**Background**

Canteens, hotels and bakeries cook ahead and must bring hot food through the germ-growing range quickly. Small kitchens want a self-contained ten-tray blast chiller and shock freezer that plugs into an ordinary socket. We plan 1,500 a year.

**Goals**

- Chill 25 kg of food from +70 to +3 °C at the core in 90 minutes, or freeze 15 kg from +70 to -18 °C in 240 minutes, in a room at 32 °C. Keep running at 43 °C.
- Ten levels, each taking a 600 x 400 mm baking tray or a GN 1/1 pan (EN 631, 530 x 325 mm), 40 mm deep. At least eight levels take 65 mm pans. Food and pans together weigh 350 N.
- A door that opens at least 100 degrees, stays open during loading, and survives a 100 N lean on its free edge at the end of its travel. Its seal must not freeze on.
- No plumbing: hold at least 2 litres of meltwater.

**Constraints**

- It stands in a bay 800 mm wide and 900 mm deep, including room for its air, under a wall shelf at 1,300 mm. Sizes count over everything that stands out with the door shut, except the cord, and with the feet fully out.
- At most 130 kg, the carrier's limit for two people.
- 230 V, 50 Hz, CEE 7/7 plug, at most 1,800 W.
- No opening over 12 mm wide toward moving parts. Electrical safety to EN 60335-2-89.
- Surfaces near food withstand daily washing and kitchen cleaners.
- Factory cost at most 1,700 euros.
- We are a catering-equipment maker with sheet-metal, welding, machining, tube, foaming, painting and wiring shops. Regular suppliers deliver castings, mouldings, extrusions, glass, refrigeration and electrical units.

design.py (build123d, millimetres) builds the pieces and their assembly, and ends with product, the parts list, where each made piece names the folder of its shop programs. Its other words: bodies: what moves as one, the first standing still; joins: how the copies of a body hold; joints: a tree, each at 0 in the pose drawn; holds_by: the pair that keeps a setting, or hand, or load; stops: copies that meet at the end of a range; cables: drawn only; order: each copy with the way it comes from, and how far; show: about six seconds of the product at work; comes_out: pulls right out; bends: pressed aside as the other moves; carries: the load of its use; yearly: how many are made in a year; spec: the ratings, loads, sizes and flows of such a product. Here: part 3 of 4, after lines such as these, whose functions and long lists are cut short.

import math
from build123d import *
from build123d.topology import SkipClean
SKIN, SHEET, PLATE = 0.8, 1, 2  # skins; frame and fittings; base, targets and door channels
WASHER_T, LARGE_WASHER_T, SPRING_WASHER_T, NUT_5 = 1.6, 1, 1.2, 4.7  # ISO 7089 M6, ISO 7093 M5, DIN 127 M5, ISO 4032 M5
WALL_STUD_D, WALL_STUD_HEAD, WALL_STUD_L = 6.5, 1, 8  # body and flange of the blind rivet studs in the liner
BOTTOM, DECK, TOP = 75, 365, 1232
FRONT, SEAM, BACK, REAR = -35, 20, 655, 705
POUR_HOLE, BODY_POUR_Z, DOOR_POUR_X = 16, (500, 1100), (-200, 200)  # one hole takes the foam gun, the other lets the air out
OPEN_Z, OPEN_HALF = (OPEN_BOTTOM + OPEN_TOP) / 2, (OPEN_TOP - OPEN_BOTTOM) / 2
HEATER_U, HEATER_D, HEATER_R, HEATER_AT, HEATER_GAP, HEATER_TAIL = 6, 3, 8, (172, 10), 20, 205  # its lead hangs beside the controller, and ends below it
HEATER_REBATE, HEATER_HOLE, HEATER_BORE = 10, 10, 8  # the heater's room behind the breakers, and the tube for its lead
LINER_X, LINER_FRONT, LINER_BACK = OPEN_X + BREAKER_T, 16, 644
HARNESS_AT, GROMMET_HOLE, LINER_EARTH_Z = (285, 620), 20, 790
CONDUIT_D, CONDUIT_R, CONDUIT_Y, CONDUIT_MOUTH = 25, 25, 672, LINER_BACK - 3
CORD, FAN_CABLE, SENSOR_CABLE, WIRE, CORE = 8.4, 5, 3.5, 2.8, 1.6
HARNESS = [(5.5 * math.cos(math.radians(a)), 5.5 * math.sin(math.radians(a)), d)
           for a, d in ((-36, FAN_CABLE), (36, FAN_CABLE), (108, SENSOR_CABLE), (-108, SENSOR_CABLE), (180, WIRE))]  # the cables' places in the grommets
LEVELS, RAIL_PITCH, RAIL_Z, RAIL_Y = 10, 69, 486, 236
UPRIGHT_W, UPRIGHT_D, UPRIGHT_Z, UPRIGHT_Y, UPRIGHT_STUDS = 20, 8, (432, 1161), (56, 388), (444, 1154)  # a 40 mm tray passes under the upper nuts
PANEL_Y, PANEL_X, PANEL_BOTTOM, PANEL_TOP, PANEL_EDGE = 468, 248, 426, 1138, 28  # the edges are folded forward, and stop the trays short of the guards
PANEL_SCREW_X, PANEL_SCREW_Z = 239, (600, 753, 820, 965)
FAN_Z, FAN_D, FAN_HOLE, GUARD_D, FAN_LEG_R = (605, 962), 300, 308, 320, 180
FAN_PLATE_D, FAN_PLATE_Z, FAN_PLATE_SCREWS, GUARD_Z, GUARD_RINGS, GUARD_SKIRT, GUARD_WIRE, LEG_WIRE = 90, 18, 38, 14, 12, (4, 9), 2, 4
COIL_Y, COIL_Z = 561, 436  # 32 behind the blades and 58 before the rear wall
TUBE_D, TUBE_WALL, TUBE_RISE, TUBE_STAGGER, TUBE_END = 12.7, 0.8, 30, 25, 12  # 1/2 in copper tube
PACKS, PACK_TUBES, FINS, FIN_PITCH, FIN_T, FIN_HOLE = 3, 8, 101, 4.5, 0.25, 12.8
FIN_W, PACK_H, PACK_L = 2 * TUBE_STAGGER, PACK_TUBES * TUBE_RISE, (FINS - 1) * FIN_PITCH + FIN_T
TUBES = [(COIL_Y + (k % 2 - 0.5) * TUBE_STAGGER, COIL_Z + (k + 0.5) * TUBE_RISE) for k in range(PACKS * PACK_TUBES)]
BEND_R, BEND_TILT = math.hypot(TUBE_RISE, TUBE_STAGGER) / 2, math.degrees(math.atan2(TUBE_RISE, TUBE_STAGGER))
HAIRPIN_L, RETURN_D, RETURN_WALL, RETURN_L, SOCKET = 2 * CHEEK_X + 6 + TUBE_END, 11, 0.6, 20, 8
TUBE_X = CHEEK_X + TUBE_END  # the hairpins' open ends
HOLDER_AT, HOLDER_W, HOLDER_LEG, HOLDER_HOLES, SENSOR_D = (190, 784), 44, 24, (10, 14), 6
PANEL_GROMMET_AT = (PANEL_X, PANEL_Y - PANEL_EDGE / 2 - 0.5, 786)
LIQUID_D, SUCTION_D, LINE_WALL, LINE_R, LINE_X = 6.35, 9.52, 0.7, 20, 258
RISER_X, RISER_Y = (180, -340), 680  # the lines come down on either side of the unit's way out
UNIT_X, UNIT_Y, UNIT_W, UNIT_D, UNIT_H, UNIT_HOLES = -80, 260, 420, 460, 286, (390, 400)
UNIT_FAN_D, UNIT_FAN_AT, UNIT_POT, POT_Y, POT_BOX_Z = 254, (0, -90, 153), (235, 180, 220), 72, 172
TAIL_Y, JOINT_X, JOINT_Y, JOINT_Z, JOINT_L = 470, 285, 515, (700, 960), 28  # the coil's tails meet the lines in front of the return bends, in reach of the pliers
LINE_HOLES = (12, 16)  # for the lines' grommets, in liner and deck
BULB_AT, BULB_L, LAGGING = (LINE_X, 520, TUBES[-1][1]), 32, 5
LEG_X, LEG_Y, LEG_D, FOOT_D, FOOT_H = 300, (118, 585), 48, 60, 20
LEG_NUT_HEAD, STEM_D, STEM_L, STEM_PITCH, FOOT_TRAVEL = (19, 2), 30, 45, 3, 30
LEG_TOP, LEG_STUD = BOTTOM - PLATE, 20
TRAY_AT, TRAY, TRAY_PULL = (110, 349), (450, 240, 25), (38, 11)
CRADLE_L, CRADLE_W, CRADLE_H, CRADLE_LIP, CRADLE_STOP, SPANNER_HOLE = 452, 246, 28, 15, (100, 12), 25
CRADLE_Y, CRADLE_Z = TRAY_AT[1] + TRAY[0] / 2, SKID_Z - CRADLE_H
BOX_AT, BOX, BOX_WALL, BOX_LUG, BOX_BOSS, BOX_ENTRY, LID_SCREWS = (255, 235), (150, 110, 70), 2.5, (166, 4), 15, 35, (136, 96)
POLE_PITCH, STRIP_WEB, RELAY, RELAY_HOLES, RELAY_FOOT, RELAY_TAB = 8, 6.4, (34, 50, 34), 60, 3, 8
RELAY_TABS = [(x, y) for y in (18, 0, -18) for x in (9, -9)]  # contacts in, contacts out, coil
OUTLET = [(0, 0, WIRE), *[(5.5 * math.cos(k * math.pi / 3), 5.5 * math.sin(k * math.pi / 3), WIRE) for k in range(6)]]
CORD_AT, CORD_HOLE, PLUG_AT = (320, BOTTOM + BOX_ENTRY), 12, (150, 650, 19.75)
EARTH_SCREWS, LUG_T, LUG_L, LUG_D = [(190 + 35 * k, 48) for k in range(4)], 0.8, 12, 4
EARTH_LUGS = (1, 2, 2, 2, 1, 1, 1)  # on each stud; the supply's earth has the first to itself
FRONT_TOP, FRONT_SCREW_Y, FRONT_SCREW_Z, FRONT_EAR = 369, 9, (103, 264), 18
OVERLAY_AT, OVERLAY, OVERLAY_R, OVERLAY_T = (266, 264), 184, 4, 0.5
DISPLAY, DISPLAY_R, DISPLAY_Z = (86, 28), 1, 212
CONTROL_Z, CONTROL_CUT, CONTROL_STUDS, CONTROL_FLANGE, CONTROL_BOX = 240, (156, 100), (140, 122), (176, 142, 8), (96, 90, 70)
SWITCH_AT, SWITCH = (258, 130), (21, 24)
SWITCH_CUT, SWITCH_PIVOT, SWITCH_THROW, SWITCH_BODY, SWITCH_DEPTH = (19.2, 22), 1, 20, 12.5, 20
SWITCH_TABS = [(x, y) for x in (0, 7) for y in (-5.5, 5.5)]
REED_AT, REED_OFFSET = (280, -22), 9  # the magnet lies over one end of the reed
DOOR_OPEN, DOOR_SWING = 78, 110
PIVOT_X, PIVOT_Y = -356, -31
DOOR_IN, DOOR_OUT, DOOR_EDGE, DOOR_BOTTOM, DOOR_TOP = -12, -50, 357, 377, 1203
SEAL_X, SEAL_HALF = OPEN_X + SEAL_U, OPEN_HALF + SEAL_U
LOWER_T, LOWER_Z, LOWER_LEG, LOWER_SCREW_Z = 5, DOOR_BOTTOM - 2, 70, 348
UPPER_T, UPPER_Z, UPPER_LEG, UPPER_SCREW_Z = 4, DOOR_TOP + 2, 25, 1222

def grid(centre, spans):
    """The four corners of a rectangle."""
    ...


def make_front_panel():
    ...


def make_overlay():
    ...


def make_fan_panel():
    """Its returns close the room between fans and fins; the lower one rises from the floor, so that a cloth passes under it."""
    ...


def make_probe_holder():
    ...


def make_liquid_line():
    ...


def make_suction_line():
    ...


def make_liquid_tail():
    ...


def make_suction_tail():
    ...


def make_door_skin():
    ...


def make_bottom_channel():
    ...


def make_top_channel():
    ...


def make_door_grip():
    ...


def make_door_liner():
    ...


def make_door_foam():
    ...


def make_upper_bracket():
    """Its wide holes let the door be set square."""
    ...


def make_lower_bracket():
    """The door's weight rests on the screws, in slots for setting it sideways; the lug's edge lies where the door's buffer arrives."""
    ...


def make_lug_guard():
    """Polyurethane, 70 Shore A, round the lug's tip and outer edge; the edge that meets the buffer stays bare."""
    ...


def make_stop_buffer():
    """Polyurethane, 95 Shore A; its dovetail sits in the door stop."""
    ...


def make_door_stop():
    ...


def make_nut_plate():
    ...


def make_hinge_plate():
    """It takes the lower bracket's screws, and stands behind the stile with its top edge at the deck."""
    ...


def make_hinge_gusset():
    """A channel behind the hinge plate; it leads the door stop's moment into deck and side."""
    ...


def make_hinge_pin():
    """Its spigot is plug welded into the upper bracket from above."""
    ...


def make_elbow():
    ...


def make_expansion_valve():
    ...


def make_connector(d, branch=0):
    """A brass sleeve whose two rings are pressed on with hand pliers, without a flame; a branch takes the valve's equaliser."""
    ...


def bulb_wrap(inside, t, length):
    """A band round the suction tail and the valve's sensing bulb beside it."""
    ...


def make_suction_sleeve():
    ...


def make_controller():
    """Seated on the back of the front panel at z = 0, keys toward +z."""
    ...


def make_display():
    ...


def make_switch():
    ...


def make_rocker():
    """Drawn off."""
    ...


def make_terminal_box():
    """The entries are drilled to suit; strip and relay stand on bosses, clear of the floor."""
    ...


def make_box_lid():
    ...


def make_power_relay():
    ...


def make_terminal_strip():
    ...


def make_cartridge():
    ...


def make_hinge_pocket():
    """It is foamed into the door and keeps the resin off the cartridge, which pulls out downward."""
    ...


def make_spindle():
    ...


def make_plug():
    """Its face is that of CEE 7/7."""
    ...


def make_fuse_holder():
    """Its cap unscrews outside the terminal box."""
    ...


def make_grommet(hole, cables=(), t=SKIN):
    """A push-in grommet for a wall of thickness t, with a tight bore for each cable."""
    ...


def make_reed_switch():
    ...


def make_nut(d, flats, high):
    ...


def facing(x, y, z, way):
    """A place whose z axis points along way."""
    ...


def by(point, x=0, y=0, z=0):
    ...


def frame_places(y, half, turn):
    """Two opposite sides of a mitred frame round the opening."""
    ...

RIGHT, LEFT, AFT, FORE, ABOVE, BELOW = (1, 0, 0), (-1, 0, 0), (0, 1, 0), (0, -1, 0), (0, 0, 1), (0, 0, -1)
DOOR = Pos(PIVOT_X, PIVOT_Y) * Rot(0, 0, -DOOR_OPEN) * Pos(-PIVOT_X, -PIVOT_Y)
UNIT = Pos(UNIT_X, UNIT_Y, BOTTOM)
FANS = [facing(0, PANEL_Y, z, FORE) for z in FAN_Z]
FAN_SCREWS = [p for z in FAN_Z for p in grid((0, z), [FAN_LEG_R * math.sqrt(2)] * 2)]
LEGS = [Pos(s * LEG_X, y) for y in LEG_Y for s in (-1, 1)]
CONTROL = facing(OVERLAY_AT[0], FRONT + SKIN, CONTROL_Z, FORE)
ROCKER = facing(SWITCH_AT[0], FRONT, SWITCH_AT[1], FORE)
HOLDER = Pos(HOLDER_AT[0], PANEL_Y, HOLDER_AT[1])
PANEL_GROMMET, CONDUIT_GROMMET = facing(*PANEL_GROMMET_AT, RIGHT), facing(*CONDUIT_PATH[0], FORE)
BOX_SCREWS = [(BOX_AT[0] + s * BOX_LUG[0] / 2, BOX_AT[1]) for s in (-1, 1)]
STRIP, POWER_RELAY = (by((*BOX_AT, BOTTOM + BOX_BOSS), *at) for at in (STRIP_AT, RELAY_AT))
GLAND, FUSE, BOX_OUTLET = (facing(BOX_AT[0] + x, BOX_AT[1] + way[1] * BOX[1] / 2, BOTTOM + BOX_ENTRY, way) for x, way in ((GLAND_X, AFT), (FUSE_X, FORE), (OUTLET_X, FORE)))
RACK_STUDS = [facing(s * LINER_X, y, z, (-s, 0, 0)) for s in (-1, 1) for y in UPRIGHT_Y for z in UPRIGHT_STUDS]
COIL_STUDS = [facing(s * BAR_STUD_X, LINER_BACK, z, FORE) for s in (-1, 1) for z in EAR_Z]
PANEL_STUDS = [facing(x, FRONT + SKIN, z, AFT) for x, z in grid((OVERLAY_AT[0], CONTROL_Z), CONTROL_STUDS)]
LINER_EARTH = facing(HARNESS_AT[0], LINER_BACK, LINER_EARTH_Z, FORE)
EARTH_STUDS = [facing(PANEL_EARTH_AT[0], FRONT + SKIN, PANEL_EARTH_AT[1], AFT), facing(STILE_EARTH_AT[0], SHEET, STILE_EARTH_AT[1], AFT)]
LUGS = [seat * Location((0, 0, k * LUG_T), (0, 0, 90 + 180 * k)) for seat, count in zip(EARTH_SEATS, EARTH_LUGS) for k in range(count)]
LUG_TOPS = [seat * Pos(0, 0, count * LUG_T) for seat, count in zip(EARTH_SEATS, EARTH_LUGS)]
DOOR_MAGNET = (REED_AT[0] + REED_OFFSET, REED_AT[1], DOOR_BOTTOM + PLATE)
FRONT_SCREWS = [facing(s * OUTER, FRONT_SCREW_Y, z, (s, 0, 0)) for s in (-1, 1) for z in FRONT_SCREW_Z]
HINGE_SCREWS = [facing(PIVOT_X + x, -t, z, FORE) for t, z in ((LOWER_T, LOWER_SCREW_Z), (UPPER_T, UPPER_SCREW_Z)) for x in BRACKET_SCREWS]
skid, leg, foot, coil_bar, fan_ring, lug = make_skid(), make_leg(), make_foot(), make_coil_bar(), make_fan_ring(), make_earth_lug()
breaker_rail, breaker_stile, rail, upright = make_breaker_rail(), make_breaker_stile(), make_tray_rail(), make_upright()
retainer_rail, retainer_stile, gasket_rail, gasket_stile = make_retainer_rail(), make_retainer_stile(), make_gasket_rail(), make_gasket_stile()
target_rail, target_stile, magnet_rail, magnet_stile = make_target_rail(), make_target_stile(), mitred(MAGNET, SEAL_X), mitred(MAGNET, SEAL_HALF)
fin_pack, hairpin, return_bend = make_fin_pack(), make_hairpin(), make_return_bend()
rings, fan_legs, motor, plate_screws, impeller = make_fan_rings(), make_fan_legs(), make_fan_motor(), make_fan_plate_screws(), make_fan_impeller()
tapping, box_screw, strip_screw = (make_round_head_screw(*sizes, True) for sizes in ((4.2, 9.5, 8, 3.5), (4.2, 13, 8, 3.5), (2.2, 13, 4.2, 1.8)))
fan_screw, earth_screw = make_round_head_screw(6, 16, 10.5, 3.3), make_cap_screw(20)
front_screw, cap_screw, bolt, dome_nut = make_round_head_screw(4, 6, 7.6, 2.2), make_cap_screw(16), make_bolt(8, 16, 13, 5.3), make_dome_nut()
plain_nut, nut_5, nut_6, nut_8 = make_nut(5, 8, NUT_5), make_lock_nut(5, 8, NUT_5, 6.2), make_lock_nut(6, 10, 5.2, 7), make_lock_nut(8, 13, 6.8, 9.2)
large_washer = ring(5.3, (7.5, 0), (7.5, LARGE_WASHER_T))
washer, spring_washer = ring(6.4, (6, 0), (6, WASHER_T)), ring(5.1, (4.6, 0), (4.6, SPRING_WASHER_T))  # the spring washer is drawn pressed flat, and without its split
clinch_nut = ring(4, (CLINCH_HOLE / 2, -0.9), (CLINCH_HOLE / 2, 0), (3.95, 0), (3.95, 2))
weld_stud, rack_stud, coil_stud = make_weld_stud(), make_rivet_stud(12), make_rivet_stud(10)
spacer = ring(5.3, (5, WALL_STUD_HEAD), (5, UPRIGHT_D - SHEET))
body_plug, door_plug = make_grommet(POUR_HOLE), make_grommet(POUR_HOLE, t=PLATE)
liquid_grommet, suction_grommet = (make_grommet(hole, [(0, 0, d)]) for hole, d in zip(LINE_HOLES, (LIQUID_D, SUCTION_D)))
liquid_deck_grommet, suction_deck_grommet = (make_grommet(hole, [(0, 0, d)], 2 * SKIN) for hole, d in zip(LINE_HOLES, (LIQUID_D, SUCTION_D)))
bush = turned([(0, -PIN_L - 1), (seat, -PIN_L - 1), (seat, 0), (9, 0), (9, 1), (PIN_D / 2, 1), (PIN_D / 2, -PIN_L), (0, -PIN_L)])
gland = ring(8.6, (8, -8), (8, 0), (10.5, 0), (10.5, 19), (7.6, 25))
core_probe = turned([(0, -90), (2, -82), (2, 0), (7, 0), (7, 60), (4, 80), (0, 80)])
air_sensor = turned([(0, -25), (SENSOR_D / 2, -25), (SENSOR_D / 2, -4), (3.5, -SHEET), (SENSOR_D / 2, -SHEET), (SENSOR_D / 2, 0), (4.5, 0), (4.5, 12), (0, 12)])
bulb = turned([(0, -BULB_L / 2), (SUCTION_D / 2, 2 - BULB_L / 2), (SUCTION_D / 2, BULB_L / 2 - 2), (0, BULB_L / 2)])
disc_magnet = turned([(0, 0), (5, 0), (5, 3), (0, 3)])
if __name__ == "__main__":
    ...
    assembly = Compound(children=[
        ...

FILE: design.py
        *[facing(-PACK_L / 2, COIL_Y, COIL_Z + k * PACK_H, RIGHT) * fin_pack for k in range(PACKS)],  # Fin pack

        *[Location((TUBE_X - HAIRPIN_L, COIL_Y, z + TUBE_RISE / 2), (BEND_TILT, 0, 0)) * hairpin for _, z in TUBES[::2]],  # Hairpin
        *[Location((TUBE_X + RETURN_L - SOCKET, COIL_Y, z + TUBE_RISE / 2), (-BEND_TILT, 180, 0)) * return_bend for _, z in TUBES[1:-1:2]],  # Return bend
        Pos(LINE_X, *TUBES[0]) * make_expansion_valve(),  # Expansion valve-1
        Pos(LINE_X, *TUBES[-1]) * make_elbow(),  # Elbow-1
        Pos() * make_liquid_tail(),  # Liquid tail-1
        Pos() * make_suction_tail(),  # Suction tail-1
        facing(JOINT_X, JOINT_Y, JOINT_Z[0], AFT) * make_connector(LIQUID_D),  # Liquid connector-1
        facing(JOINT_X, JOINT_Y, JOINT_Z[1], AFT) * make_connector(SUCTION_D, JOINT_L / 2),  # Suction connector-1
        facing(*BULB_AT, FORE) * Pos(SUCTION_D, 0) * bulb,  # Valve bulb-1
        facing(*BULB_AT, FORE) * bulb_wrap(SUCTION_D, 0.4, 10),  # Bulb strap-1
        facing(*BULB_AT, FORE) * bulb_wrap(SUCTION_D, LAGGING, BULB_L),  # Bulb lagging-1
        Pos() * make_suction_sleeve(),  # Suction sleeve-1
        Pos() * make_liquid_line(),  # Liquid line-1
        Pos() * make_suction_line(),  # Suction line-1
        facing(JOINT_X, LINER_BACK, JOINT_Z[0], FORE) * liquid_grommet,  # Liquid line grommet-1
        facing(JOINT_X, LINER_BACK, JOINT_Z[1], FORE) * suction_grommet,  # Suction line grommet-1
        facing(RISER_X[0], RISER_Y, DECK - SKIN, BELOW) * liquid_deck_grommet,  # Liquid deck grommet-1
        facing(RISER_X[1], RISER_Y, DECK - SKIN, BELOW) * suction_deck_grommet,  # Suction deck grommet-1
        *[place * coil_stud for place in COIL_STUDS],  # Coil stud
        *[place * Pos(0, 0, WALL_STUD_HEAD + SHEET) * large_washer for place in COIL_STUDS],  # Coil washer
        *[place * Pos(0, 0, WALL_STUD_HEAD + SHEET + LARGE_WASHER_T) * nut_5 for place in COIL_STUDS],  # Coil nut
        Pos() * make_fan_panel(),  # Fan panel-1
        *[place * fan_ring for place in FANS],  # Fan ring
        PANEL_GROMMET * make_grommet(GROMMET_HOLE, HARNESS[:4], SHEET),  # Panel grommet-1
        *[facing(s * PANEL_SCREW_X, PANEL_Y, z, FORE) * tapping for s in (-1, 1) for z in PANEL_SCREW_Z],  # Panel screw
        *[place * rings for place in FANS],  # Fan guard
        *[place * fan_legs for place in FANS],  # Fan legs
        *[place * motor for place in FANS],  # Fan motor
        *[place * plate_screws for place in FANS],  # Fan plate screws
        *[place * impeller for place in FANS],  # Fan impeller
        *[facing(x, PANEL_Y - LEG_WIRE, z, FORE) * washer for x, z in FAN_SCREWS],  # Fan washer
        *[facing(x, PANEL_Y - LEG_WIRE - WASHER_T, z, FORE) * fan_screw for x, z in FAN_SCREWS],  # Fan screw
        *[facing(x, PANEL_Y + SHEET, z, AFT) * nut_6 for x, z in FAN_SCREWS],  # Fan nut
        HOLDER * make_probe_holder(),  # Probe holder-1
        HOLDER * Pos(-HOLDER_HOLES[0], -HOLDER_HOLES[1]) * core_probe,  # Core probe-1
        HOLDER * Pos(HOLDER_HOLES[0], -HOLDER_HOLES[1]) * air_sensor,  # Air sensor-1
        *[Location((s * LINER_X, y, 0), (0, 0, 90 + 90 * s)) * upright for s in (-1, 1) for y in UPRIGHT_Y],  # Upright
        *[Location((s * (LINER_X - UPRIGHT_D), RAIL_Y, RAIL_Z + k * RAIL_PITCH), (0, 0, 90 + 90 * s)) * rail for s in (-1, 1) for k in range(LEVELS)],  # Tray rail
        *[place * rack_stud for place in RACK_STUDS],  # Rack stud
        *[place * spacer for place in RACK_STUDS],  # Rack spacer
        *[place * Pos(0, 0, UPRIGHT_D) * dome_nut for place in RACK_STUDS],  # Rack nut
        Pos() * make_front_panel(),  # Front panel-1
        *[place * front_screw for place in FRONT_SCREWS],  # Front screw
        *[place * facing(0, 0, -SKIN - SHEET, BELOW) * clinch_nut for place in FRONT_SCREWS],  # Front nut
        facing(OVERLAY_AT[0], FRONT, OVERLAY_AT[1], FORE) * make_overlay(),  # Overlay-1
        CONTROL * make_controller(),  # Controller-1
        CONTROL * Pos(0, DISPLAY_Z - CONTROL_Z, SKIN) * make_display(),  # LED display-1
        *[place * weld_stud for place in PANEL_STUDS],  # Controller stud
        *[place * Pos(0, 0, CONTROL_FLANGE[2]) * nut_5 for place in PANEL_STUDS],  # Controller nut
        ROCKER * make_switch(),  # Switch-1
        ROCKER * make_rocker(),  # Rocker-1
        Pos(*REED_AT, FRONT_TOP - SKIN) * make_reed_switch(),  # Door switch-1
        Pos() * make_terminal_box(),  # Terminal box-1
        *[facing(x, y, BOTTOM - PLATE, BELOW) * cap_screw for x, y in BOX_SCREWS],  # Box screw
        *[Pos(x, y, BOTTOM + BOX_LUG[1]) * nut_5 for x, y in BOX_SCREWS],  # Box nut
        Pos(*BOX_AT, BOTTOM + BOX[2]) * make_box_lid(),  # Box lid-1
        *[Pos(x, y, BOTTOM + BOX[2] + BOX_WALL) * box_screw for x, y in grid(BOX_AT, LID_SCREWS)],  # Lid screw
        BOX_OUTLET * make_grommet(GROMMET_HOLE, OUTLET, BOX_WALL),  # Box grommet-1
        Pos(POWER_RELAY) * make_power_relay(),  # Power relay-1
        *[Pos(by(POWER_RELAY, 0, s * RELAY_HOLES / 2, RELAY_FOOT)) * box_screw for s in (-1, 1)],  # Relay screw
        Pos(STRIP) * make_terminal_strip(),  # Terminal strip-1
        *[Pos(by(STRIP, s * POLE_PITCH / 2, 0, STRIP_WEB)) * strip_screw for s in (-1, 1)],  # Strip screw
        *[facing(x, y, BOTTOM - PLATE, BELOW) * earth_screw for x, y in EARTH_SCREWS],  # Earth screw
        *[Pos(x, y, BOTTOM) * plain_nut for x, y in EARTH_SCREWS],  # Earth screw nut
        *[place * weld_stud for place in EARTH_STUDS],  # Earth stud
        LINER_EARTH * coil_stud,  # Liner earth stud-1
        *[place * lug for place in LUGS],  # Earth lug
        *[place * spring_washer for place in LUG_TOPS],  # Earth washer
        *[place * Pos(0, 0, SPRING_WASHER_T) * nut_5 for place in LUG_TOPS],  # Earth nut
        FUSE * make_fuse_holder(),  # Fuse holder-1
        FUSE * facing(0, 0, -BOX_WALL, BELOW) * make_nut(12, 18, 6),  # Fuse nut-1
        GLAND * gland,  # Gland-1
        GLAND * facing(0, 0, -BOX_WALL, BELOW) * make_nut(16, 24, 8),  # Gland nut-1
        facing(*PLUG_AT, AFT) * make_plug(),  # Plug-1
        Pos(PIVOT_X, PIVOT_Y, LOWER_Z) * make_lower_bracket(),  # Lower bracket-1
        Pos(PIVOT_X, PIVOT_Y, LOWER_Z) * make_lug_guard(),  # Lug guard-1
        Pos(PIVOT_X, PIVOT_Y, UPPER_Z) * make_upper_bracket(),  # Upper bracket-1
        Pos(PIVOT_X, PIVOT_Y, UPPER_Z) * make_hinge_pin(),  # Hinge pin-1
        facing(PIVOT_X, SHEET, UPPER_SCREW_Z, AFT) * make_nut_plate(),  # Nut plate-1
        facing(PIVOT_X, SHEET, LOWER_SCREW_Z, AFT) * make_hinge_plate(),  # Hinge plate-1
        Pos() * make_hinge_gusset(),  # Hinge gusset-1
        *[place * large_washer for place in HINGE_SCREWS],  # Bracket washer
        *[place * Pos(0, 0, LARGE_WASHER_T) * spring_washer for place in HINGE_SCREWS],  # Hinge washer
        *[place * Pos(0, 0, LARGE_WASHER_T + SPRING_WASHER_T) * cap_screw for place in HINGE_SCREWS],  # Hinge screw
        Pos(PIVOT_X, PIVOT_Y, DOOR_BOTTOM) * make_spindle(),  # Hinge spindle-1
        DOOR * Pos(PIVOT_X, PIVOT_Y, DOOR_BOTTOM) * make_cartridge(),  # Hinge cartridge-1
        DOOR * Pos(PIVOT_X, PIVOT_Y, DOOR_BOTTOM + PLATE) * make_hinge_pocket(),  # Hinge pocket-1
        DOOR * Pos(PIVOT_X, PIVOT_Y, DOOR_BOTTOM) * make_door_stop(),  # Door stop-1
        DOOR * Pos(PIVOT_X, PIVOT_Y, DOOR_BOTTOM) * make_stop_buffer(),  # Stop buffer-1
        *[DOOR * facing(x, PIVOT_Y, DOOR_BOTTOM, BELOW) * door_plug for x in DOOR_POUR_X],  # Door plug
        DOOR * Pos(PIVOT_X, PIVOT_Y, DOOR_TOP) * bush,  # Hinge bush-1
        DOOR * make_door_skin(),  # Door skin-1
        DOOR * Pos(0, 0, DOOR_BOTTOM) * make_bottom_channel(),  # Bottom channel-1
        DOOR * Pos(0, 0, DOOR_TOP) * make_top_channel(),  # Top channel-1
        DOOR * make_door_grip(),  # Door grip-1
        DOOR * facing(0, DOOR_IN, OPEN_Z, AFT) * make_door_liner(),  # Door liner-1
        DOOR * make_door_foam(),  # Door foam-1
        DOOR * Pos(DOOR_MAGNET) * disc_magnet,  # Door magnet-1
        *[DOOR * place * retainer_rail for place in frame_places(DOOR_IN, SEAL_HALF, 0)],  # Retainer rail
        *[DOOR * place * retainer_stile for place in frame_places(DOOR_IN, SEAL_X, 90)],  # Retainer stile
        *[DOOR * place * gasket_rail for place in frame_places(DOOR_IN, SEAL_HALF, 0)],  # Gasket rail
        *[DOOR * place * gasket_stile for place in frame_places(DOOR_IN, SEAL_X, 90)],  # Gasket stile
        *[DOOR * place * magnet_rail for place in frame_places(DOOR_IN, SEAL_HALF, 0)],  # Magnet rail
        *[DOOR * place * magnet_stile for place in frame_places(DOOR_IN, SEAL_X, 90)],  # Magnet stile
    ])


# ---------------------------------------------------------------- product

def copies(name, last, first=1):
    return [f"{name}-{k}" for k in range(first, last + 1)]


def made(material, finish, *names, **more):
    return {name: {"folder": name.lower().replace(" ", "_"), "material": material, "finish": finish, **more} for name in names}


def bought(what, material, finish, grams, **more):
    return {"bought": what, "material": material, "finish": finish, "grams": grams, **more}


def stainless(what, *names):
    return {name: {"bought": what, "material": "stainless steel 304", "finish": "stainless steel"} for name in names}


def thread(d, pitch, start, end, male=True):
    return [{"male": male, "d": d, "pitch": pitch, "from": [0, 0, start], "to": [0, 0, end]}]


def joined(how, firsts, seconds):
    """Each of the first copies to each of the second."""
    return [[a, b, how] for a in firsts for b in seconds]


def put(names, way=None, travel=40, **more):
    return {"put": [names] if isinstance(names, str) else names, **({"from": way, "travel": travel} if way else {}), **more}


def one_by_one(names, way, travel=40):
    return [put(name, way, travel) for name in names]


def earthed(k, way):
    """The lugs, washer and nut of an earth stud."""
    first = sum(EARTH_LUGS[:k - 1])
    return one_by_one([*copies("Earth lug", first + EARTH_LUGS[k - 1], first + 1), f"Earth washer-{k}", f"Earth nut-{k}"], way)


def cable(d, finish, *points):
    """A cable through points of the cabinet, heading along the line from each point's neighbours."""
    ways = [(Vector(b) - Vector(p)).normalized() + (Vector(p) - Vector(a)).normalized() for a, p, b in zip(points, points[1:], points[2:])]
    ways = [Vector(points[1]) - Vector(points[0]), *ways, Vector(points[-1]) - Vector(points[-2])]
    return {"d": d, "finish": finish, "through": [["cabinet", list(p), list(w.normalized())] for p, w in zip(points, ways)]}


CONDENSING_UNIT = "low refrigeration condensing unit R452A, 230 V 1300 W, 1500 W at -10 C, with receiver, service valves, overload protector and pressure switch"
AXIAL_FAN = "wash-proof external-rotor axial fan 300 mm, IP55, 230 V 70 W, with guard, blades and screws of stainless steel and epoxy-coated motor"
CONTROLLER = "blast chiller controller 230 V 5 W, touch keys, LED display, relays for compressor, fans and heater, 2 A fuse"
ROCKER_SWITCH = "lit rocker switch 21 x 24, cut-out 19.2 x 22, 2-pole, 6 A, 230 V"
SPRING_HINGE = "spring hinge cartridge for cold-cabinet doors, self-closing below 70 degrees, with friction hold beyond"
APPLIANCE_LEG = "adjustable appliance leg M10, 73 to 103 high, 150 kg"
FOAM = "two-part polyurethane resin, foamed in place to 40 kg/m3"
MAGNET_STRIP = "flexible ferrite magnet strip 9 x 3"
RIVET_STUD = "blind rivet stud M5 x {}, flat head, sheet 0.5-2, stainless A2"
WELD_STUD = "weld stud M5 x 16, ISO 13918 PT, stainless A2"
SPRING_WASHER = "spring lock washer M5, DIN 127 B, 5.1 x 9.2 x 1.2"

LARGE_WASHER = "large washer ISO7093 M5, 15 x 1, stainless A2"
GROMMET = "push-in rubber grommet, {}, hole {}"

DOOR_INWARD = [math.sin(math.radians(DOOR_OPEN)), math.cos(math.radians(DOOR_OPEN)), 0]
DOOR_ALONG = [DOOR_INWARD[1], -DOOR_INWARD[0], 0]
SIDES, STILES, CHEEKS = ["Left side-1", "Right side-1"], ["Left stile-1", "Right stile-1"], ["Left cheek-1", "Right cheek-1"]
FRAME_RAILS, CHANNELS, LINERS = ["Sill-1", "Head-1"], ["Bottom channel-1", "Top channel-1"], ["Liner floor-1", "Liner ceiling-1", "Left liner-1", "Right liner-1"]

BREAKERS, TARGETS, RETAINERS, GASKETS, MAGNETS = (copies(f"{n} rail", 2) + copies(f"{n} stile", 2) for n in ("Breaker", "Target", "Retainer", "Gasket", "Magnet"))
HAIRPINS, RETURNS, FIN_PACKS = copies("Hairpin", len(TUBES) // 2), copies("Return bend", len(TUBES) // 2 - 1), copies("Fin pack", PACKS)
RACKS = [(copies("Upright", 2 * k + 2, 2 * k + 1), copies("Tray rail", LEVELS * (k + 1), LEVELS * k + 1)) for k in (0, 1)]

# Wiring: the live core passes the fuse first. The switch feeds controller, fans and heater, and through the controller the coil of the power relay,
# which breaks both poles of the condensing unit
# The wires end in ferrules and push-on sleeves, and are tied in a loom; these and most of the cord's 2 m are left out
BROWN, BLUE, EARTH, BLACK, GREY = "#6b3a1e plastic", "#1e4fa8 plastic", "#8fb81e plastic", "black rubber", "grey plastic"


def terminals(count, z):
    """A row of terminals on the back of the controller."""
    return [(OVERLAY_AT[0] + 12 * (k - (count - 1) / 2), FRONT + SKIN + CONTROL_BOX[2] + 10, CONTROL_Z + z) for k in range(count)]


def along(place, zs, x=0, y=0):
    """Points on a line along the z of a place."""
    return [tuple((place * Pos(x, y, z)).position) for z in zs]


POLES = [by(STRIP, k * POLE_PITCH, 0, 3.4) for k in (1, 0, -1)]
LIVE, NEUTRAL, GROUND = (by(pole, y=-8.25) for pole in POLES)
FUSE_IN, FUSE_OUT = *along(FUSE, [-44]), *along(FUSE, [-42], 5)
TABS = [(SWITCH_AT[0] + x, FRONT + SWITCH_DEPTH, SWITCH_AT[1] + z) for x, z in SWITCH_TABS]
CONTACTS = [by(POWER_RELAY, x, y, RELAY[2] + RELAY_TAB) for x, y in RELAY_TABS]
RELAY_OUT, RELAY_IN, SUPPLY_L, SUPPLY_N, FAN_OUT, HEATER_OUT = terminals(6, -25)
SIGNALS = terminals(6, 25)
POT_BOX = (UNIT_X, UNIT_Y + POT_Y + UNIT_POT[1] / 2 + 26, BOTTOM + POT_BOX_Z)
HEATER_END, REED_END = (*HEATER_AT, DECK - HEATER_TAIL), (REED_AT[0] + 35, 60, 325)
PROBE_TOP, SENSOR_TOP = ((HOLDER_AT[0] + s * HOLDER_HOLES[0], PANEL_Y - HOLDER_HOLES[1], HOLDER_AT[1] + top) for s, top in ((-1, 80), (1, 12)))
SPLITS = [(HARNESS_AT[0] + 2 * dx, 120, 300 + 2 * dz) for dx, dz, _ in HARNESS]  # where the cables' sheaths end
VALVE = (LINE_X, *TUBES[0])


def conduit(k):
    """The way through the conduit, and under the deck to the controller."""
    (dx, dz, _), (x, z) = HARNESS[k], HARNESS_AT
    bend = [(x + dx, CONDUIT_Y - CONDUIT_R + (CONDUIT_R + dz) * math.sin(a), z - CONDUIT_R + (CONDUIT_R + dz) * math.cos(a)) for a in (math.pi / 4, math.pi / 2)]
    foot = (x + dx, CONDUIT_Y + dz, DECK - 10)
    return [*along(CONDUIT_GROMMET, (30, 10, -6), dx, dz), *bend, by(bend[1], z=-15), by(foot, z=15), foot, by(foot, y=-30, z=-35), by(SPLITS[k], y=80), SPLITS[k]]


def harness(k):
    """The way from the face of the fan panel through its edge, and along the side wall to the conduit."""
    dx, dz, _ = HARNESS[k]
    wall = (LINER_X - 12 + dx, PANEL_Y + 30, PANEL_GROMMET_AT[2] - 20 + dz)
    return [*along(PANEL_GROMMET, (-12, -4, 4, 14), dx, dz), wall, by(wall, y=10, z=-14), by(wall, y=75, z=-110), *conduit(k)]


def outlet(k):
    """The way out of the terminal box."""
    return along(BOX_OUTLET, (-20, -6, 4, 25), *OUTLET[k][:2])


def to_terminal(d, finish, *points):
    """A wire that goes straight into a terminal at its end."""
    return cable(d, finish, *points[:-1], by(points[-1], y=15), points[-1])


def from_relay(k):
    return [CONTACTS[k], by(CONTACTS[k], z=6), by(CONTACTS[k], 22 - RELAY_TABS[k][0], 0, 6)]


def to_lug(k):
    return [along(LUGS[k], [z], LUG_L + x)[0] for x, z in ((14, 16), (6, LUG_D / 2), (0, LUG_D / 2))]


def to_compressor(x):
    return [by(POT_BOX, 235 + x, -270, -60), by(POT_BOX, 230 + x, -120, 40), by(POT_BOX, 200 + x, 0, 20), by(POT_BOX, 70 + x, 45 + x), by(POT_BOX, x, 15), by(POT_BOX, x)]


CABLES = [
    # cord, fuse and switch
    cable(CORD, BLACK, by(PLUG_AT, y=62), by(PLUG_AT, y=95, z=-8), by(PLUG_AT, 90, 120, -14), (CORD_AT[0], REAR + 55, 55),
          *[(CORD_AT[0], REAR + y, CORD_AT[1]) for y in (20, 5, -30)], *along(GLAND, (90, 30, -12))),
    *[cable(WIRE, core, *along(GLAND, [-12]), by(pole, y=16), by(pole, y=8.25)) for core, pole in zip((BROWN, BLUE, EARTH), POLES)],
    cable(WIRE, BROWN, LIVE, by(LIVE, y=-6), by(FUSE_IN, y=8), FUSE_IN),
    to_terminal(WIRE, BROWN, FUSE_OUT, by(FUSE_OUT, 4, 6, 12), by(FUSE_OUT, -25, 0, 16), *outlet(1), by(TABS[0], y=70, z=10), TABS[0]),
    to_terminal(WIRE, BLUE, NEUTRAL, by(NEUTRAL, y=-6), by(NEUTRAL, -25, -14, 6), *outlet(6), by(TABS[1], y=70, z=10), TABS[1]),
    *[to_terminal(CORE, core, tab, by(tab, y=40), by(end, y=25, z=-45), end) for core, tab, end in ((BROWN, TABS[2], SUPPLY_L), (BROWN, TABS[2], RELAY_IN), (BLUE, TABS[3], SUPPLY_N))],
    # power relay and condensing unit
    cable(WIRE, BROWN, *from_relay(0), by(FUSE_OUT, 4, 8, 16), FUSE_OUT),
    cable(WIRE, BLUE, *from_relay(1), by(NEUTRAL, -15, -8, 20), by(NEUTRAL, y=-6), NEUTRAL),
    *[to_terminal(WIRE, core, *from_relay(k), *outlet(bore), by(end, y=45, z=-30), end) for core, k, bore, end in ((BROWN, 4, 2, RELAY_OUT), (BLUE, 5, 3, SUPPLY_N))],
    *[cable(WIRE, core, *from_relay(k), *outlet(bore), *to_compressor(x)) for core, k, bore, x in ((BROWN, 2, 0, -10), (BLUE, 3, 4, 0))],
    # fans and frame heater
    *[cable(FAN_CABLE, BLACK, *along(place, [FAN_PLATE_Z + 1], FAN_PLATE_D / 2), *along(place, [FAN_PLATE_Z + 3], GUARD_D / 2), (PANEL_X - 22, PANEL_Y - 12, z + rise), *harness(k))
      for k, (place, z, rise) in enumerate(zip(FANS, FAN_Z, (70, -70)))],
    *[to_terminal(CORE, core, split, by(split, y=-20), end) for split in SPLITS[:2] for core, end in ((BROWN, FAN_OUT), (BLUE, SUPPLY_N))],
    # the heater's cores rise to their terminals from a drip loop
    *[to_terminal(CORE, core, HEATER_END, by(HEATER_END, z=-8), by(HEATER_END, 15, 20, -15), by(end, y=35, z=-25), end) for core, end in ((BROWN, HEATER_OUT), (BLUE, SUPPLY_N))],
    # earth: supply, compressor, liner, fans, front panel and frame
    cable(WIRE, EARTH, GROUND, by(GROUND, y=-6), by(GROUND, -20, -14, 3), *outlet(5), *to_lug(0)),
    cable(WIRE, EARTH, *to_compressor(10)[::-1], *to_lug(1)),
    cable(WIRE, EARTH, *to_lug(9)[::-1], (JOINT_X + 15, LINER_BACK - 35, JOINT_Z[0]), *conduit(4), by(SPLITS[4], -50, -10, -130), *to_lug(2)),
    *[cable(CORE, EARTH, split, by(split, -20, -10, -60), *to_lug(k)) for split, k in zip(SPLITS, (3, 5))],
    *[cable(WIRE, EARTH, *to_lug(start)[::-1], *to_lug(end)) for start, end in ((7, 4), (8, 6))],
    # core probe, with slack to reach the trays, air sensor and door switch
    cable(SENSOR_CABLE, GREY, PROBE_TOP, by(PROBE_TOP, 18, 0, 25), by(PROBE_TOP, 38, 0, -20), by(PROBE_TOP, 38, 0, -120), by(PROBE_TOP, 15, 0, -370), by(PROBE_TOP, 32, 0, -400),
          by(PROBE_TOP, 50, 0, -370), by(PROBE_TOP, 48, 0, -110), *harness(2)),
    cable(SENSOR_CABLE, GREY, SENSOR_TOP, by(SENSOR_TOP, 10, 0, 15), *harness(3)),
    cable(SENSOR_CABLE, GREY, (REED_AT[0] + 16, REED_AT[1], FRONT_TOP - 4), (REED_AT[0] + 35, -15, FRONT_TOP - 15), by(REED_END, y=-40), REED_END),
    *[to_terminal(1.2, GREY, split, by(end, y=30, z=15), end) for k, split in enumerate((*SPLITS[2:4], REED_END)) for end in SIGNALS[2 * k:2 * k + 2]],
    cable(1.5, "copper", by(VALVE, x=27), by(VALVE, 38, 0, 12), by(VALVE, 40, 0, 40), by(BULB_AT, 40, 30, -70), by(BULB_AT, 36, 30, -25), by(BULB_AT, SUCTION_D + 10, BULB_L / 2 + 12), by(BULB_AT, SUCTION_D, BULB_L / 2)),
    cable(3, "copper", by(VALVE, 12, 0, 14), by(VALVE, 12, -22, 40), by(VALVE, 12, -22, 80), (LINE_X + 12, JOINT_Y + 10, JOINT_Z[1] - 90), (JOINT_X, JOINT_Y, JOINT_Z[1] - 35),
          (JOINT_X, JOINT_Y, JOINT_Z[1] - JOINT_L / 2)),
]

product = {
    "name": "Ten-tray blast chiller",
    "yearly": 1500,
    "pieces": {
        **made("stainless steel 304", "stainless steel", "Left side", "Right side", "Top cover", "Rear cover", "Rear guard", "Front panel", "Left liner", "Right liner", "Liner floor",
               "Liner ceiling", "Tray rail", "Upright", "Fan panel", "Probe holder", "Left cheek", "Right cheek", "Drip tray", "Door skin", "Bottom channel",
               "Top channel", "Door grip", "Door liner", "Lower bracket", "Upper bracket", "Nut plate", "Hinge pin", "Left stile", "Right stile", "Sill", "Head",
               "Cover catch", "Coil bar", "Fan ring", "Door stop", "Hinge plate", "Hinge gusset"),
        **made("TPU", "black rubber", "Stop buffer", "Lug guard"),
        **made("stainless steel 430", "stainless steel", "Target rail", "Target stile"),  # ferritic, so that the gasket's magnet holds
        **made("galvanised steel DX51D", "zinc steel", "Deck", "Roof", "Base", "Skid", "Tray cradle"),
        **made("galvanised steel DX51D", "black paint", "Baffle"),  # it stands behind the front slots
        **made("PVC", "#c9cbcc plastic", "Breaker rail", "Breaker stile", "Retainer rail", "Retainer stile"),
        **made("TPE", "#c9cbcc plastic", "Gasket rail", "Gasket stile"),
        **made("copper", "copper", "Hairpin", "Return bend", "Liquid line", "Suction line", "Liquid tail", "Suction tail"),
        **made("aluminium 3003-H14", "aluminium", "Fin pack"),  # the brazed coil is dipped in clear epoxy
        **made("PVC", "white plastic", "Drain"),
        **made("PC", "black plastic", "Overlay"),
        "Body foam": bought(FOAM, "rigid polyurethane resin", "#e3d8a8 plastic", 5600),
        "Door foam": bought(FOAM, "rigid polyurethane resin", "#e3d8a8 plastic", 880),
        "Condenser": bought(CONDENSING_UNIT, "zinc steel", "dark grey paint", 16500),
        "Condenser fan": bought(CONDENSING_UNIT, "aluminium", "aluminium", 150),
        "Compressor": bought(CONDENSING_UNIT, "mild steel S235", "black steel", 15500),
        "Unit pipes": bought(CONDENSING_UNIT, "copper", "copper", 1400),
        # the valve's MOP charge limits the suction pressure, so that hot food doesn't overload the compressor
        "Expansion valve": bought("thermostatic expansion valve R452A, MOP -10 C, externally equalised, angle, solder ends 1/4 x 1/2 in", "brass", "brass", 180),
        "Valve bulb": bought("sensing bulb of the expansion valve", "copper", "copper", 10),
        "Bulb strap": bought("bulb strap 10 x 0.4", "copper", "copper", 1.7, flexible=True),
        "Suction sleeve": bought("foam rubber pipe insulation 10 x 9", "foam", "black rubber", 15),
        "Bulb lagging": bought("self-adhesive foam rubber insulating tape, wound 5 thick", "foam", "black rubber", 1),
        "Liquid connector": bought("solder-free tube connector with pressed rings, brass, 1/4 in, 50 bar", "brass", "brass", 12),
        "Suction connector": bought("solder-free tube connector with pressed rings, brass, 3/8 in with a 1/8 in branch, 50 bar", "brass", "brass", 20),
        "Baffle seal": bought("self-adhesive foam strip 15 x 10, laid as a frame", "foam", "black rubber", 12),
        "Frame heater": bought("PVC door-frame heating cable 3 mm, 10 W/m, 230 V 28 W, with a cold lead", "PVC", "white plastic", 35),
        "Heater conduit": bought("PVC tube 10 x 1, cut to length", "PVC", "grey plastic", 2.5),
        "Sill seal": bought("non-setting butyl sealing mastic, gunned in place", "butyl rubber", "grey plastic", 120),
        "Harness conduit": bought("corrugated conduit 25, bore 20, cut to length", "PVC", "grey plastic", 20),
        "Elbow": bought("copper solder elbow 1/2 x 3/8 in", "copper", "copper", 18),
        "Fan guard": bought(AXIAL_FAN, "stainless steel 304", "stainless steel", 300),
        "Fan legs": bought(AXIAL_FAN, "stainless steel 304", "stainless steel", 250),
        "Fan motor": bought(AXIAL_FAN, "aluminium", "white paint", 1100),
        "Fan plate screws": bought(AXIAL_FAN, "stainless steel 304", "stainless steel", 5),
        "Fan impeller": bought(AXIAL_FAN, "stainless steel 304", "stainless steel", 900),
        "Controller": bought(CONTROLLER, "ABS V0", "black plastic", 400),
        "LED display": bought(CONTROLLER, "PC", "#8a1010 plastic", 10),
        "Switch": bought(ROCKER_SWITCH, "pa66", "black plastic", 5.2),
        "Rocker": bought(ROCKER_SWITCH, "pc", "#0c9a62 plastic", 1.8),
        "Door switch": bought("reed door switch, self-adhesive, 32 x 14 x 7", "ABS", "white plastic", 8),
        "Core probe": bought("NTC core probe, needle 4 x 90", "stainless steel 316", "stainless steel", 40),
        "Air sensor": bought("NTC air sensor, snap-in, 6 x 25", "TPE", "black plastic", 5),
        "Terminal strip": bought("screw terminal block, 3 poles, 2.5 mm2, 450 V, 24 A", "pa6", "white plastic", 7),
        "Terminal box": bought("junction box 150 x 110 x 70, IP55, with fixing lugs and bosses", "ABS V0", "light grey plastic", 170),
        "Box lid": bought("screwed lid for a junction box 150 x 110, IP55", "ABS V0", "light grey plastic", 45),
        "Power relay": bought("power relay, 2-pole, 30 A 250 V, coil 230 V, flange mounting", "PBT-GF30 V0", "black plastic", 90),
        "Earth lug": bought("bare ring terminal 2.5 mm2, M5", "copper, tinned", "tin", 0.8),
        "Fuse holder": bought("panel fuse holder 6.3 x 32, M12 x 1, 20 A, with fuse T 16 A, 250 V", "pa66", "black plastic", 12, threads=thread(12, 1, 0, -12)),
        "Plug": bought("moulded mains plug with earth, CEE 7/7, 16 A", "pvc", "black plastic", 50),
        "Hinge cartridge": bought(SPRING_HINGE, "stainless steel 304", "stainless steel", 120),
        "Hinge spindle": bought(SPRING_HINGE, "stainless steel 304", "stainless steel", 30),
        "Hinge pocket": bought("foam-in pocket for a 14 mm hinge cartridge", "ABS", "black plastic", 13),
        "Hinge bush": bought("flanged blind bush 10 x 12 x 18, flange 18, plastic", "filled pa6 with solid lubricant", "dark grey plastic", 1),
        "Magnet rail": bought(MAGNET_STRIP, "rubber", "black rubber", 62),
        "Magnet stile": bought(MAGNET_STRIP, "rubber", "black rubber", 73),
        "Leg": bought(APPLIANCE_LEG, "stainless steel 304", "stainless steel", 130,
                      threads=thread(10, 1.5, LEG_TOP, LEG_TOP + LEG_STUD) + thread(STEM_D, STEM_PITCH, FOOT_H, FOOT_H + STEM_L, False)),
        "Foot": bought(APPLIANCE_LEG, "pa6", "black plastic", 60, threads=thread(STEM_D, STEM_PITCH, FOOT_H, FOOT_H + STEM_L)),
        "Leg nut": bought("blind rivet nut M10, flat head, sheet 1-3.5, steel", "zinc steel", "zinc steel", 11, threads=thread(10, 1.5, -10, -20, False)),
        "Rivet": bought("steel blind rivet 4 x 6, dome, zinc steel, grip 1 to 2.5", "mild steel", "zinc steel", 1, set=True),
        **{name: bought(GROMMET.format(bores, hole), "rubber", "black rubber", hole / 10) for name, bores, hole in (
            ("Grommet", "five bores", GROMMET_HOLE), ("Panel grommet", "four bores", GROMMET_HOLE), ("Box grommet", "seven bores", GROMMET_HOLE), ("Cord grommet", "one bore", CORD_HOLE),
            ("Liquid line grommet", "one bore", LINE_HOLES[0]), ("Suction line grommet", "one bore", LINE_HOLES[1]), ("Body plug", "blind", POUR_HOLE), ("Door plug", "blind", POUR_HOLE),
            ("Liquid deck grommet", "one bore", LINE_HOLES[0]), ("Suction deck grommet", "one bore", LINE_HOLES[1]), ("Heater grommet", "one bore", HEATER_BORE))},
        "Drain hose": bought("drain hose 17 x 2", "silicone", "white plastic", 40),
        "Hose clip": bought("worm-drive hose clip 16 to 25, band 9", "stainless steel 304", "stainless steel", 12),
        "Drain plug": bought("tapered drain plug 16", "silicone", "grey plastic", 4),
        "Rack stud": bought(RIVET_STUD.format(12), "stainless steel 304", "stainless steel", 4, threads=thread(5, 0.8, 1, 13), set=True),
        "Rack spacer": bought("round spacer M5 x 6, bore 5.3, outside 10, stainless", "stainless steel 304", "stainless steel", 3),
        **{name: bought(WELD_STUD, "stainless steel 304", "stainless steel", 3, threads=thread(5, 0.8, 1, 16)) for name in ("Controller stud", "Earth stud")},
        **{name: bought(RIVET_STUD.format(10), "stainless steel 304", "stainless steel", 4, threads=thread(5, 0.8, 1, 11), set=True) for name in ("Coil stud", "Liner earth stud")},
        **{name: bought(SPRING_WASHER, "stainless steel 304", "stainless steel", 0.4) for name in ("Hinge washer", "Earth washer")},
        **{name: bought(LARGE_WASHER, "stainless steel 304", "stainless steel", 1.2) for name in ("Bracket washer", "Coil washer")},
        **stainless("TAPPING 4.2x9.5", "Rear screw", "Cover screw", "Base screw", "Panel screw"),
        **stainless("ISO7380 M4x6", "Front screw"),
        "Front nut": {"bought": "CLINCH M4", "material": "stainless steel 420", "finish": "stainless steel"},  # the hardened kind, for stainless sheet
        **stainless("ISO7380 M6x16", "Fan screw"),
        **stainless("ISO7089 M6", "Fan washer"),
        **stainless("ISO7040 M6", "Fan nut"),
        **stainless("ISO4762 M5x16", "Hinge screw", "Box screw"),
        **stainless("ISO4762 M5x20", "Earth screw"),
        **stainless("ISO4032 M5", "Earth screw nut"),
        **stainless("ISO7040 M5", "Coil nut", "Controller nut", "Earth nut", "Box nut"),
        **stainless("DIN1587 M5", "Rack nut"),
        "Unit bolt": {"bought": "ISO4017 M8x16"},
        "Unit nut": {"bought": "ISO7040 M8"},
        "Strip screw": {"bought": "TAPPING 2.2x13"},
        "Relay screw": {"bought": "TAPPING 4.2x13"},
        "Lid screw": {"bought": "TAPPING 4.2x13"},
        "Fuse nut": {"bought": "ISO4035 M12x1"},
        "Gland": {"bought": "GLAND M16"},
        "Gland nut": {"bought": "ISO4035 M16x1.5"},
        "Door magnet": {"bought": "MAGNET 10x3"},
    },
    "bodies": {
        "cabinet": ["Base-1"],
        "door": ["Door skin-1", *CHANNELS, "Door grip-1", "Door liner-1", "Door foam-1", "Door magnet-1", "Hinge cartridge-1", "Hinge pocket-1", "Hinge bush-1",
                 "Door stop-1", "Stop buffer-1", *copies("Door plug", 2), *RETAINERS, *GASKETS, *MAGNETS],
        "lower impeller": ["Fan impeller-1"],
        "upper impeller": ["Fan impeller-2"],
        "condenser impeller": ["Condenser fan-1"],
        "rocker": ["Rocker-1"],
        "drip tray": ["Drip tray-1"],
        **{f"foot {k}": [f"Foot-{k}"] for k in range(1, 5)},
    },
    "joins": [
        # spot welds
        *[[side, stile, "weld"] for side, stile in zip(SIDES, STILES)],
        ["Deck-1", "Sill-1", "weld"], ["Roof-1", "Head-1", "weld"], ["Cover catch-1", "Head-1", "weld"],
        *joined("weld", ["Hinge gusset-1"], ["Deck-1", "Left side-1"]),
        *joined("weld", ["Base-1"], [*copies("Skid", 2), "Baffle-1"]), *joined("weld", ["Tray cradle-1"], copies("Skid", 2)),
        *joined("weld", CHEEKS, copies("Coil bar", 2)),
        *joined("weld", ["Door skin-1"], [*CHANNELS, "Door grip-1"]),
        *[join for uprights, rails in RACKS for join in joined("weld", uprights, rails)],
        ["Probe holder-1", "Fan panel-1", "weld"],
        *[[target, frame, "weld"] for target, frame in zip(TARGETS, FRAME_RAILS + STILES)],
        # TIG welds
        *joined("weld", STILES, FRAME_RAILS),
        *joined("weld", LINERS[:2], LINERS[2:]), [*LINERS[2:], "weld"],
        ["Hinge pin-1", "Upper bracket-1", "weld"], ["Door stop-1", "Bottom channel-1", "weld"], *joined("weld", ["Fan panel-1"], copies("Fan ring", 2)),
        *joined("weld", STILES[:1], ["Nut plate-1", "Hinge plate-1"]), ["Hinge gusset-1", "Hinge plate-1", "weld"],
        # stud welds
        *joined("weld", ["Front panel-1"], [*copies("Controller stud", 4), "Earth stud-1"]), ["Earth stud-2", "Right stile-1", "weld"],

        # the foam bonds all that it fills
        *joined("glue", ["Body foam-1"], [*SIDES, *LINERS, "Deck-1", "Roof-1", "Rear cover-1", "Liquid line-1", "Suction line-1", "Harness conduit-1", "Heater conduit-1"]),

        *joined("glue", ["Door foam-1"], ["Door skin-1", "Door liner-1", "Hinge pocket-1", *CHANNELS, *RETAINERS]),
        # sealant and adhesive tape
        *[[breaker, steel, "glue"] for breaker, steel in zip(BREAKERS, LINERS)],
        *[[target, breaker, "glue"] for target, breaker in zip(TARGETS, BREAKERS)], *joined("glue", BREAKERS[:2], BREAKERS[2:]),
        *joined("glue", ["Sill seal-1"], ["Body foam-1", "Heater conduit-1", "Frame heater-1", TARGETS[0], BREAKERS[0], *BREAKERS[2:]]),
        *joined("glue", ["Frame heater-1"], TARGETS), ["Bulb lagging-1", "Suction tail-1", "glue"], ["Baffle seal-1", "Baffle-1", "glue"],
        *joined("glue", ["Door liner-1"], RETAINERS),
        ["Drain-1", "Liner floor-1", "glue"], *joined("glue", ["Suction sleeve-1"], ["Suction line-1", "Suction deck grommet-1"]),
        ["Overlay-1", "Front panel-1", "glue"], ["Door switch-1", "Front panel-1", "glue"], ["Door magnet-1", "Bottom channel-1", "glue"],
        *joined("glue", ["Stop buffer-1"], ["Door stop-1", "Bottom channel-1"]), ["Lug guard-1", "Lower bracket-1", "glue"],
        # the gasket's corners are hot-plate welded, which shuts the magnets in, and its dart snaps into the retainers
        *joined("weld", GASKETS[:2], GASKETS[2:]),
        *[[retainer, gasket, "snap"] for gasket, retainer in zip(GASKETS, RETAINERS)],
        *[[hairpin, FIN_PACKS[2 * k // PACK_TUBES], "crimp"] for k, hairpin in enumerate(HAIRPINS)],
        *joined("crimp", CHEEKS, HAIRPINS),
        *[[bend, hairpin, "solder"] for k, bend in enumerate(RETURNS) for hairpin in HAIRPINS[k:k + 2]],
        *joined("solder", ["Expansion valve-1"], [HAIRPINS[0], "Liquid tail-1"]),
        *joined("solder", ["Elbow-1"], [HAIRPINS[-1], "Suction tail-1"]),
        *joined("solder", ["Unit pipes-1"], ["Liquid line-1", "Suction line-1"]),
        # inside the chamber it is closed cold, with pressed rings
        *[[f"{line} connector-1", f"{line} {end}-1", "crimp"] for line in ("Liquid", "Suction") for end in ("tail", "line")],
        *joined("tie", ["Bulb strap-1"], ["Valve bulb-1", "Suction tail-1"]),
        *joined("crimp", [*copies("Rack stud", 4), *copies("Coil stud", 2)], ["Left liner-1"]),
        *joined("crimp", [*copies("Rack stud", 8, 5), *copies("Coil stud", 4, 3), "Liner earth stud-1"], ["Right liner-1"]),
        *joined("crimp", copies("Leg nut", 4), ["Base-1"]),
        # what is pressed, clamped or snapped in, and what lies loose
        *[[nut, STILES[k // 2], "press"] for k, nut in enumerate(copies("Front nut", 4))],
        ["Hinge bush-1", "Top channel-1", "press"], ["Hinge cartridge-1", "Hinge pocket-1", "press"], ["Grommet-1", "Harness conduit-1", "press"],
        ["Heater grommet-1", "Heater conduit-1", "press"], ["Drain hose-1", "Drain-1", "press"], ["Hose clip-1", "Drain hose-1", "clamp"],
        ["Switch-1", "Front panel-1", "snap"], ["Air sensor-1", "Probe holder-1", "snap"],
        ["Panel grommet-1", "Fan panel-1", "snap"], ["Box grommet-1", "Terminal box-1", "snap"], ["Cord grommet-1", "Rear guard-1", "snap"],
        *joined("snap", ["Liquid line grommet-1", "Suction line grommet-1"], ["Right liner-1"]),
        *joined("snap", copies("Body plug", 2), ["Rear cover-1"]), *joined("snap", copies("Door plug", 2), ["Bottom channel-1"]),
        ["Core probe-1", "Probe holder-1", "rests"], ["Drain plug-1", "Drain-1", "rests"],
    ],
    "joints": [
        {"name": "door", "type": "hinge", "on": "cabinet", "moves": "door", "at": [PIVOT_X, PIVOT_Y, DOOR_BOTTOM], "axis": BELOW,
         "range": [-DOOR_OPEN, DOOR_SWING - DOOR_OPEN], "holds_by": ["Hinge cartridge-1", "Hinge spindle-1"]},
        # the fans turn anticlockwise, seen from the front, and blow toward the rear
        {"name": "lower fan", "type": "hinge", "on": "cabinet", "moves": "lower impeller", "at": [0, PANEL_Y, FAN_Z[0]], "axis": FORE},
        {"name": "upper fan", "type": "hinge", "on": "cabinet", "moves": "upper impeller", "at": [0, PANEL_Y, FAN_Z[1]], "axis": FORE},
        {"name": "condenser fan", "type": "hinge", "on": "cabinet", "moves": "condenser impeller", "at": list((UNIT * Pos(*UNIT_FAN_AT)).position), "axis": FORE},
        {"name": "switch", "type": "hinge", "on": "cabinet", "moves": "rocker", "at": [SWITCH_AT[0], FRONT - SWITCH_PIVOT, SWITCH_AT[1]], "axis": ABOVE,
         "range": [0, SWITCH_THROW], "holds_by": ["Rocker-1", "Switch-1"]},
        {"name": "drip tray", "type": "slide", "on": "cabinet", "moves": "drip tray", "at": [*TRAY_AT, CRADLE_Z], "axis": FORE, "range": [0, CRADLE_L], "comes_out": True},
        *[{"name": f"foot {k}", "type": "screw", "on": "cabinet", "moves": f"foot {k}", "at": list(place.position), "axis": BELOW, "pitch": STEM_PITCH,
           "range": [0, 360 * FOOT_TRAVEL / STEM_PITCH], "comes_out": True} for k, place in enumerate(LEGS, 1)],
    ],
    "stops": [{"joint": "door", "at": DOOR_SWING - DOOR_OPEN, "between": ["Stop buffer-1", "Lower bracket-1"]},
              {"joint": "drip tray", "at": 0, "between": ["Drip tray-1", "Tray cradle-1"]},
              {"joint": "door", "at": -DOOR_OPEN, "between": ["Gasket rail-1", "Target rail-1"]}],
    "bends": [[gasket, target] for gasket, target in zip(GASKETS, TARGETS)] + [["Gasket stile-1", target] for target in TARGETS[:2]],
    "cables": CABLES,
    "order": [
        {"group": "underframe", "steps": [put("Tray cradle-1"), put(copies("Skid", 2), ABOVE)]},
        put("Base-1"), put("@underframe", BELOW), put("Baffle-1", ABOVE), put("Baffle seal-1", AFT), put(copies("Leg nut", 4), BELOW, 60),
        *[put([f"Leg-{k}", f"Foot-{k}"], BELOW, 60) for k in range(1, 5)],
        put(["Condenser-1", "Condenser fan-1", "Compressor-1", "Unit pipes-1"], path=[[0, 10, 0], [0, 0, 300]]),
        *[step for k, way in enumerate((LEFT, LEFT, RIGHT, RIGHT), 1) for step in (put(f"Unit nut-{k}", way, 120), put(f"Unit bolt-{k}", BELOW, 60))],
        put(copies("Earth screw", 4), BELOW), put(copies("Earth screw nut", 4), ABOVE), *[step for k in range(1, 5) for step in earthed(k, ABOVE)],
        {"group": "terminal box", "steps": [
            put("Terminal box-1"), put(["Terminal strip-1", "Power relay-1"], ABOVE, 70), put([*copies("Strip screw", 2), *copies("Relay screw", 2)], ABOVE, 70),
            put(["Fuse holder-1", "Box grommet-1"], FORE, 60), put("Fuse nut-1", path=[[0, 46, 0], [0, 0, 60]]), put("Gland-1", AFT), put("Gland nut-1", path=[[0, -7, 0], [0, 0, 60]]),
            put("Box lid-1", ABOVE), put(copies("Lid screw", 4), ABOVE)]},
        put("@terminal box", ABOVE), put(copies("Box screw", 2), BELOW), put(copies("Box nut", 2), ABOVE, 80),
        {"group": "liner", "steps": [
            put("Left liner-1"), put("Right liner-1", RIGHT), put("Liner floor-1", BELOW), put("Liner ceiling-1", ABOVE),
            put(copies("Rack stud", 4), RIGHT), put(copies("Rack stud", 8, 5), LEFT),
            put([*copies("Coil stud", 4), "Liner earth stud-1", "Liquid line grommet-1", "Suction line grommet-1"], FORE), *earthed(7, FORE)]},
        {"group": "hinge plate", "steps": [put("Hinge plate-1"), put("Hinge gusset-1", AFT)]},
        {"group": "left stile", "steps": [put("Left stile-1"), put(copies("Front nut", 2), RIGHT), put("Nut plate-1", RIGHT, 70), put("@hinge plate", RIGHT, 70)]},
        {"group": "right stile", "steps": [put("Right stile-1"), put(copies("Front nut", 4, 3), LEFT), put("Earth stud-2", AFT), *earthed(6, AFT)]},
        {"group": "liquid line", "steps": [put("Liquid line-1"), put("Liquid deck grommet-1", along="Liquid line-1")]},
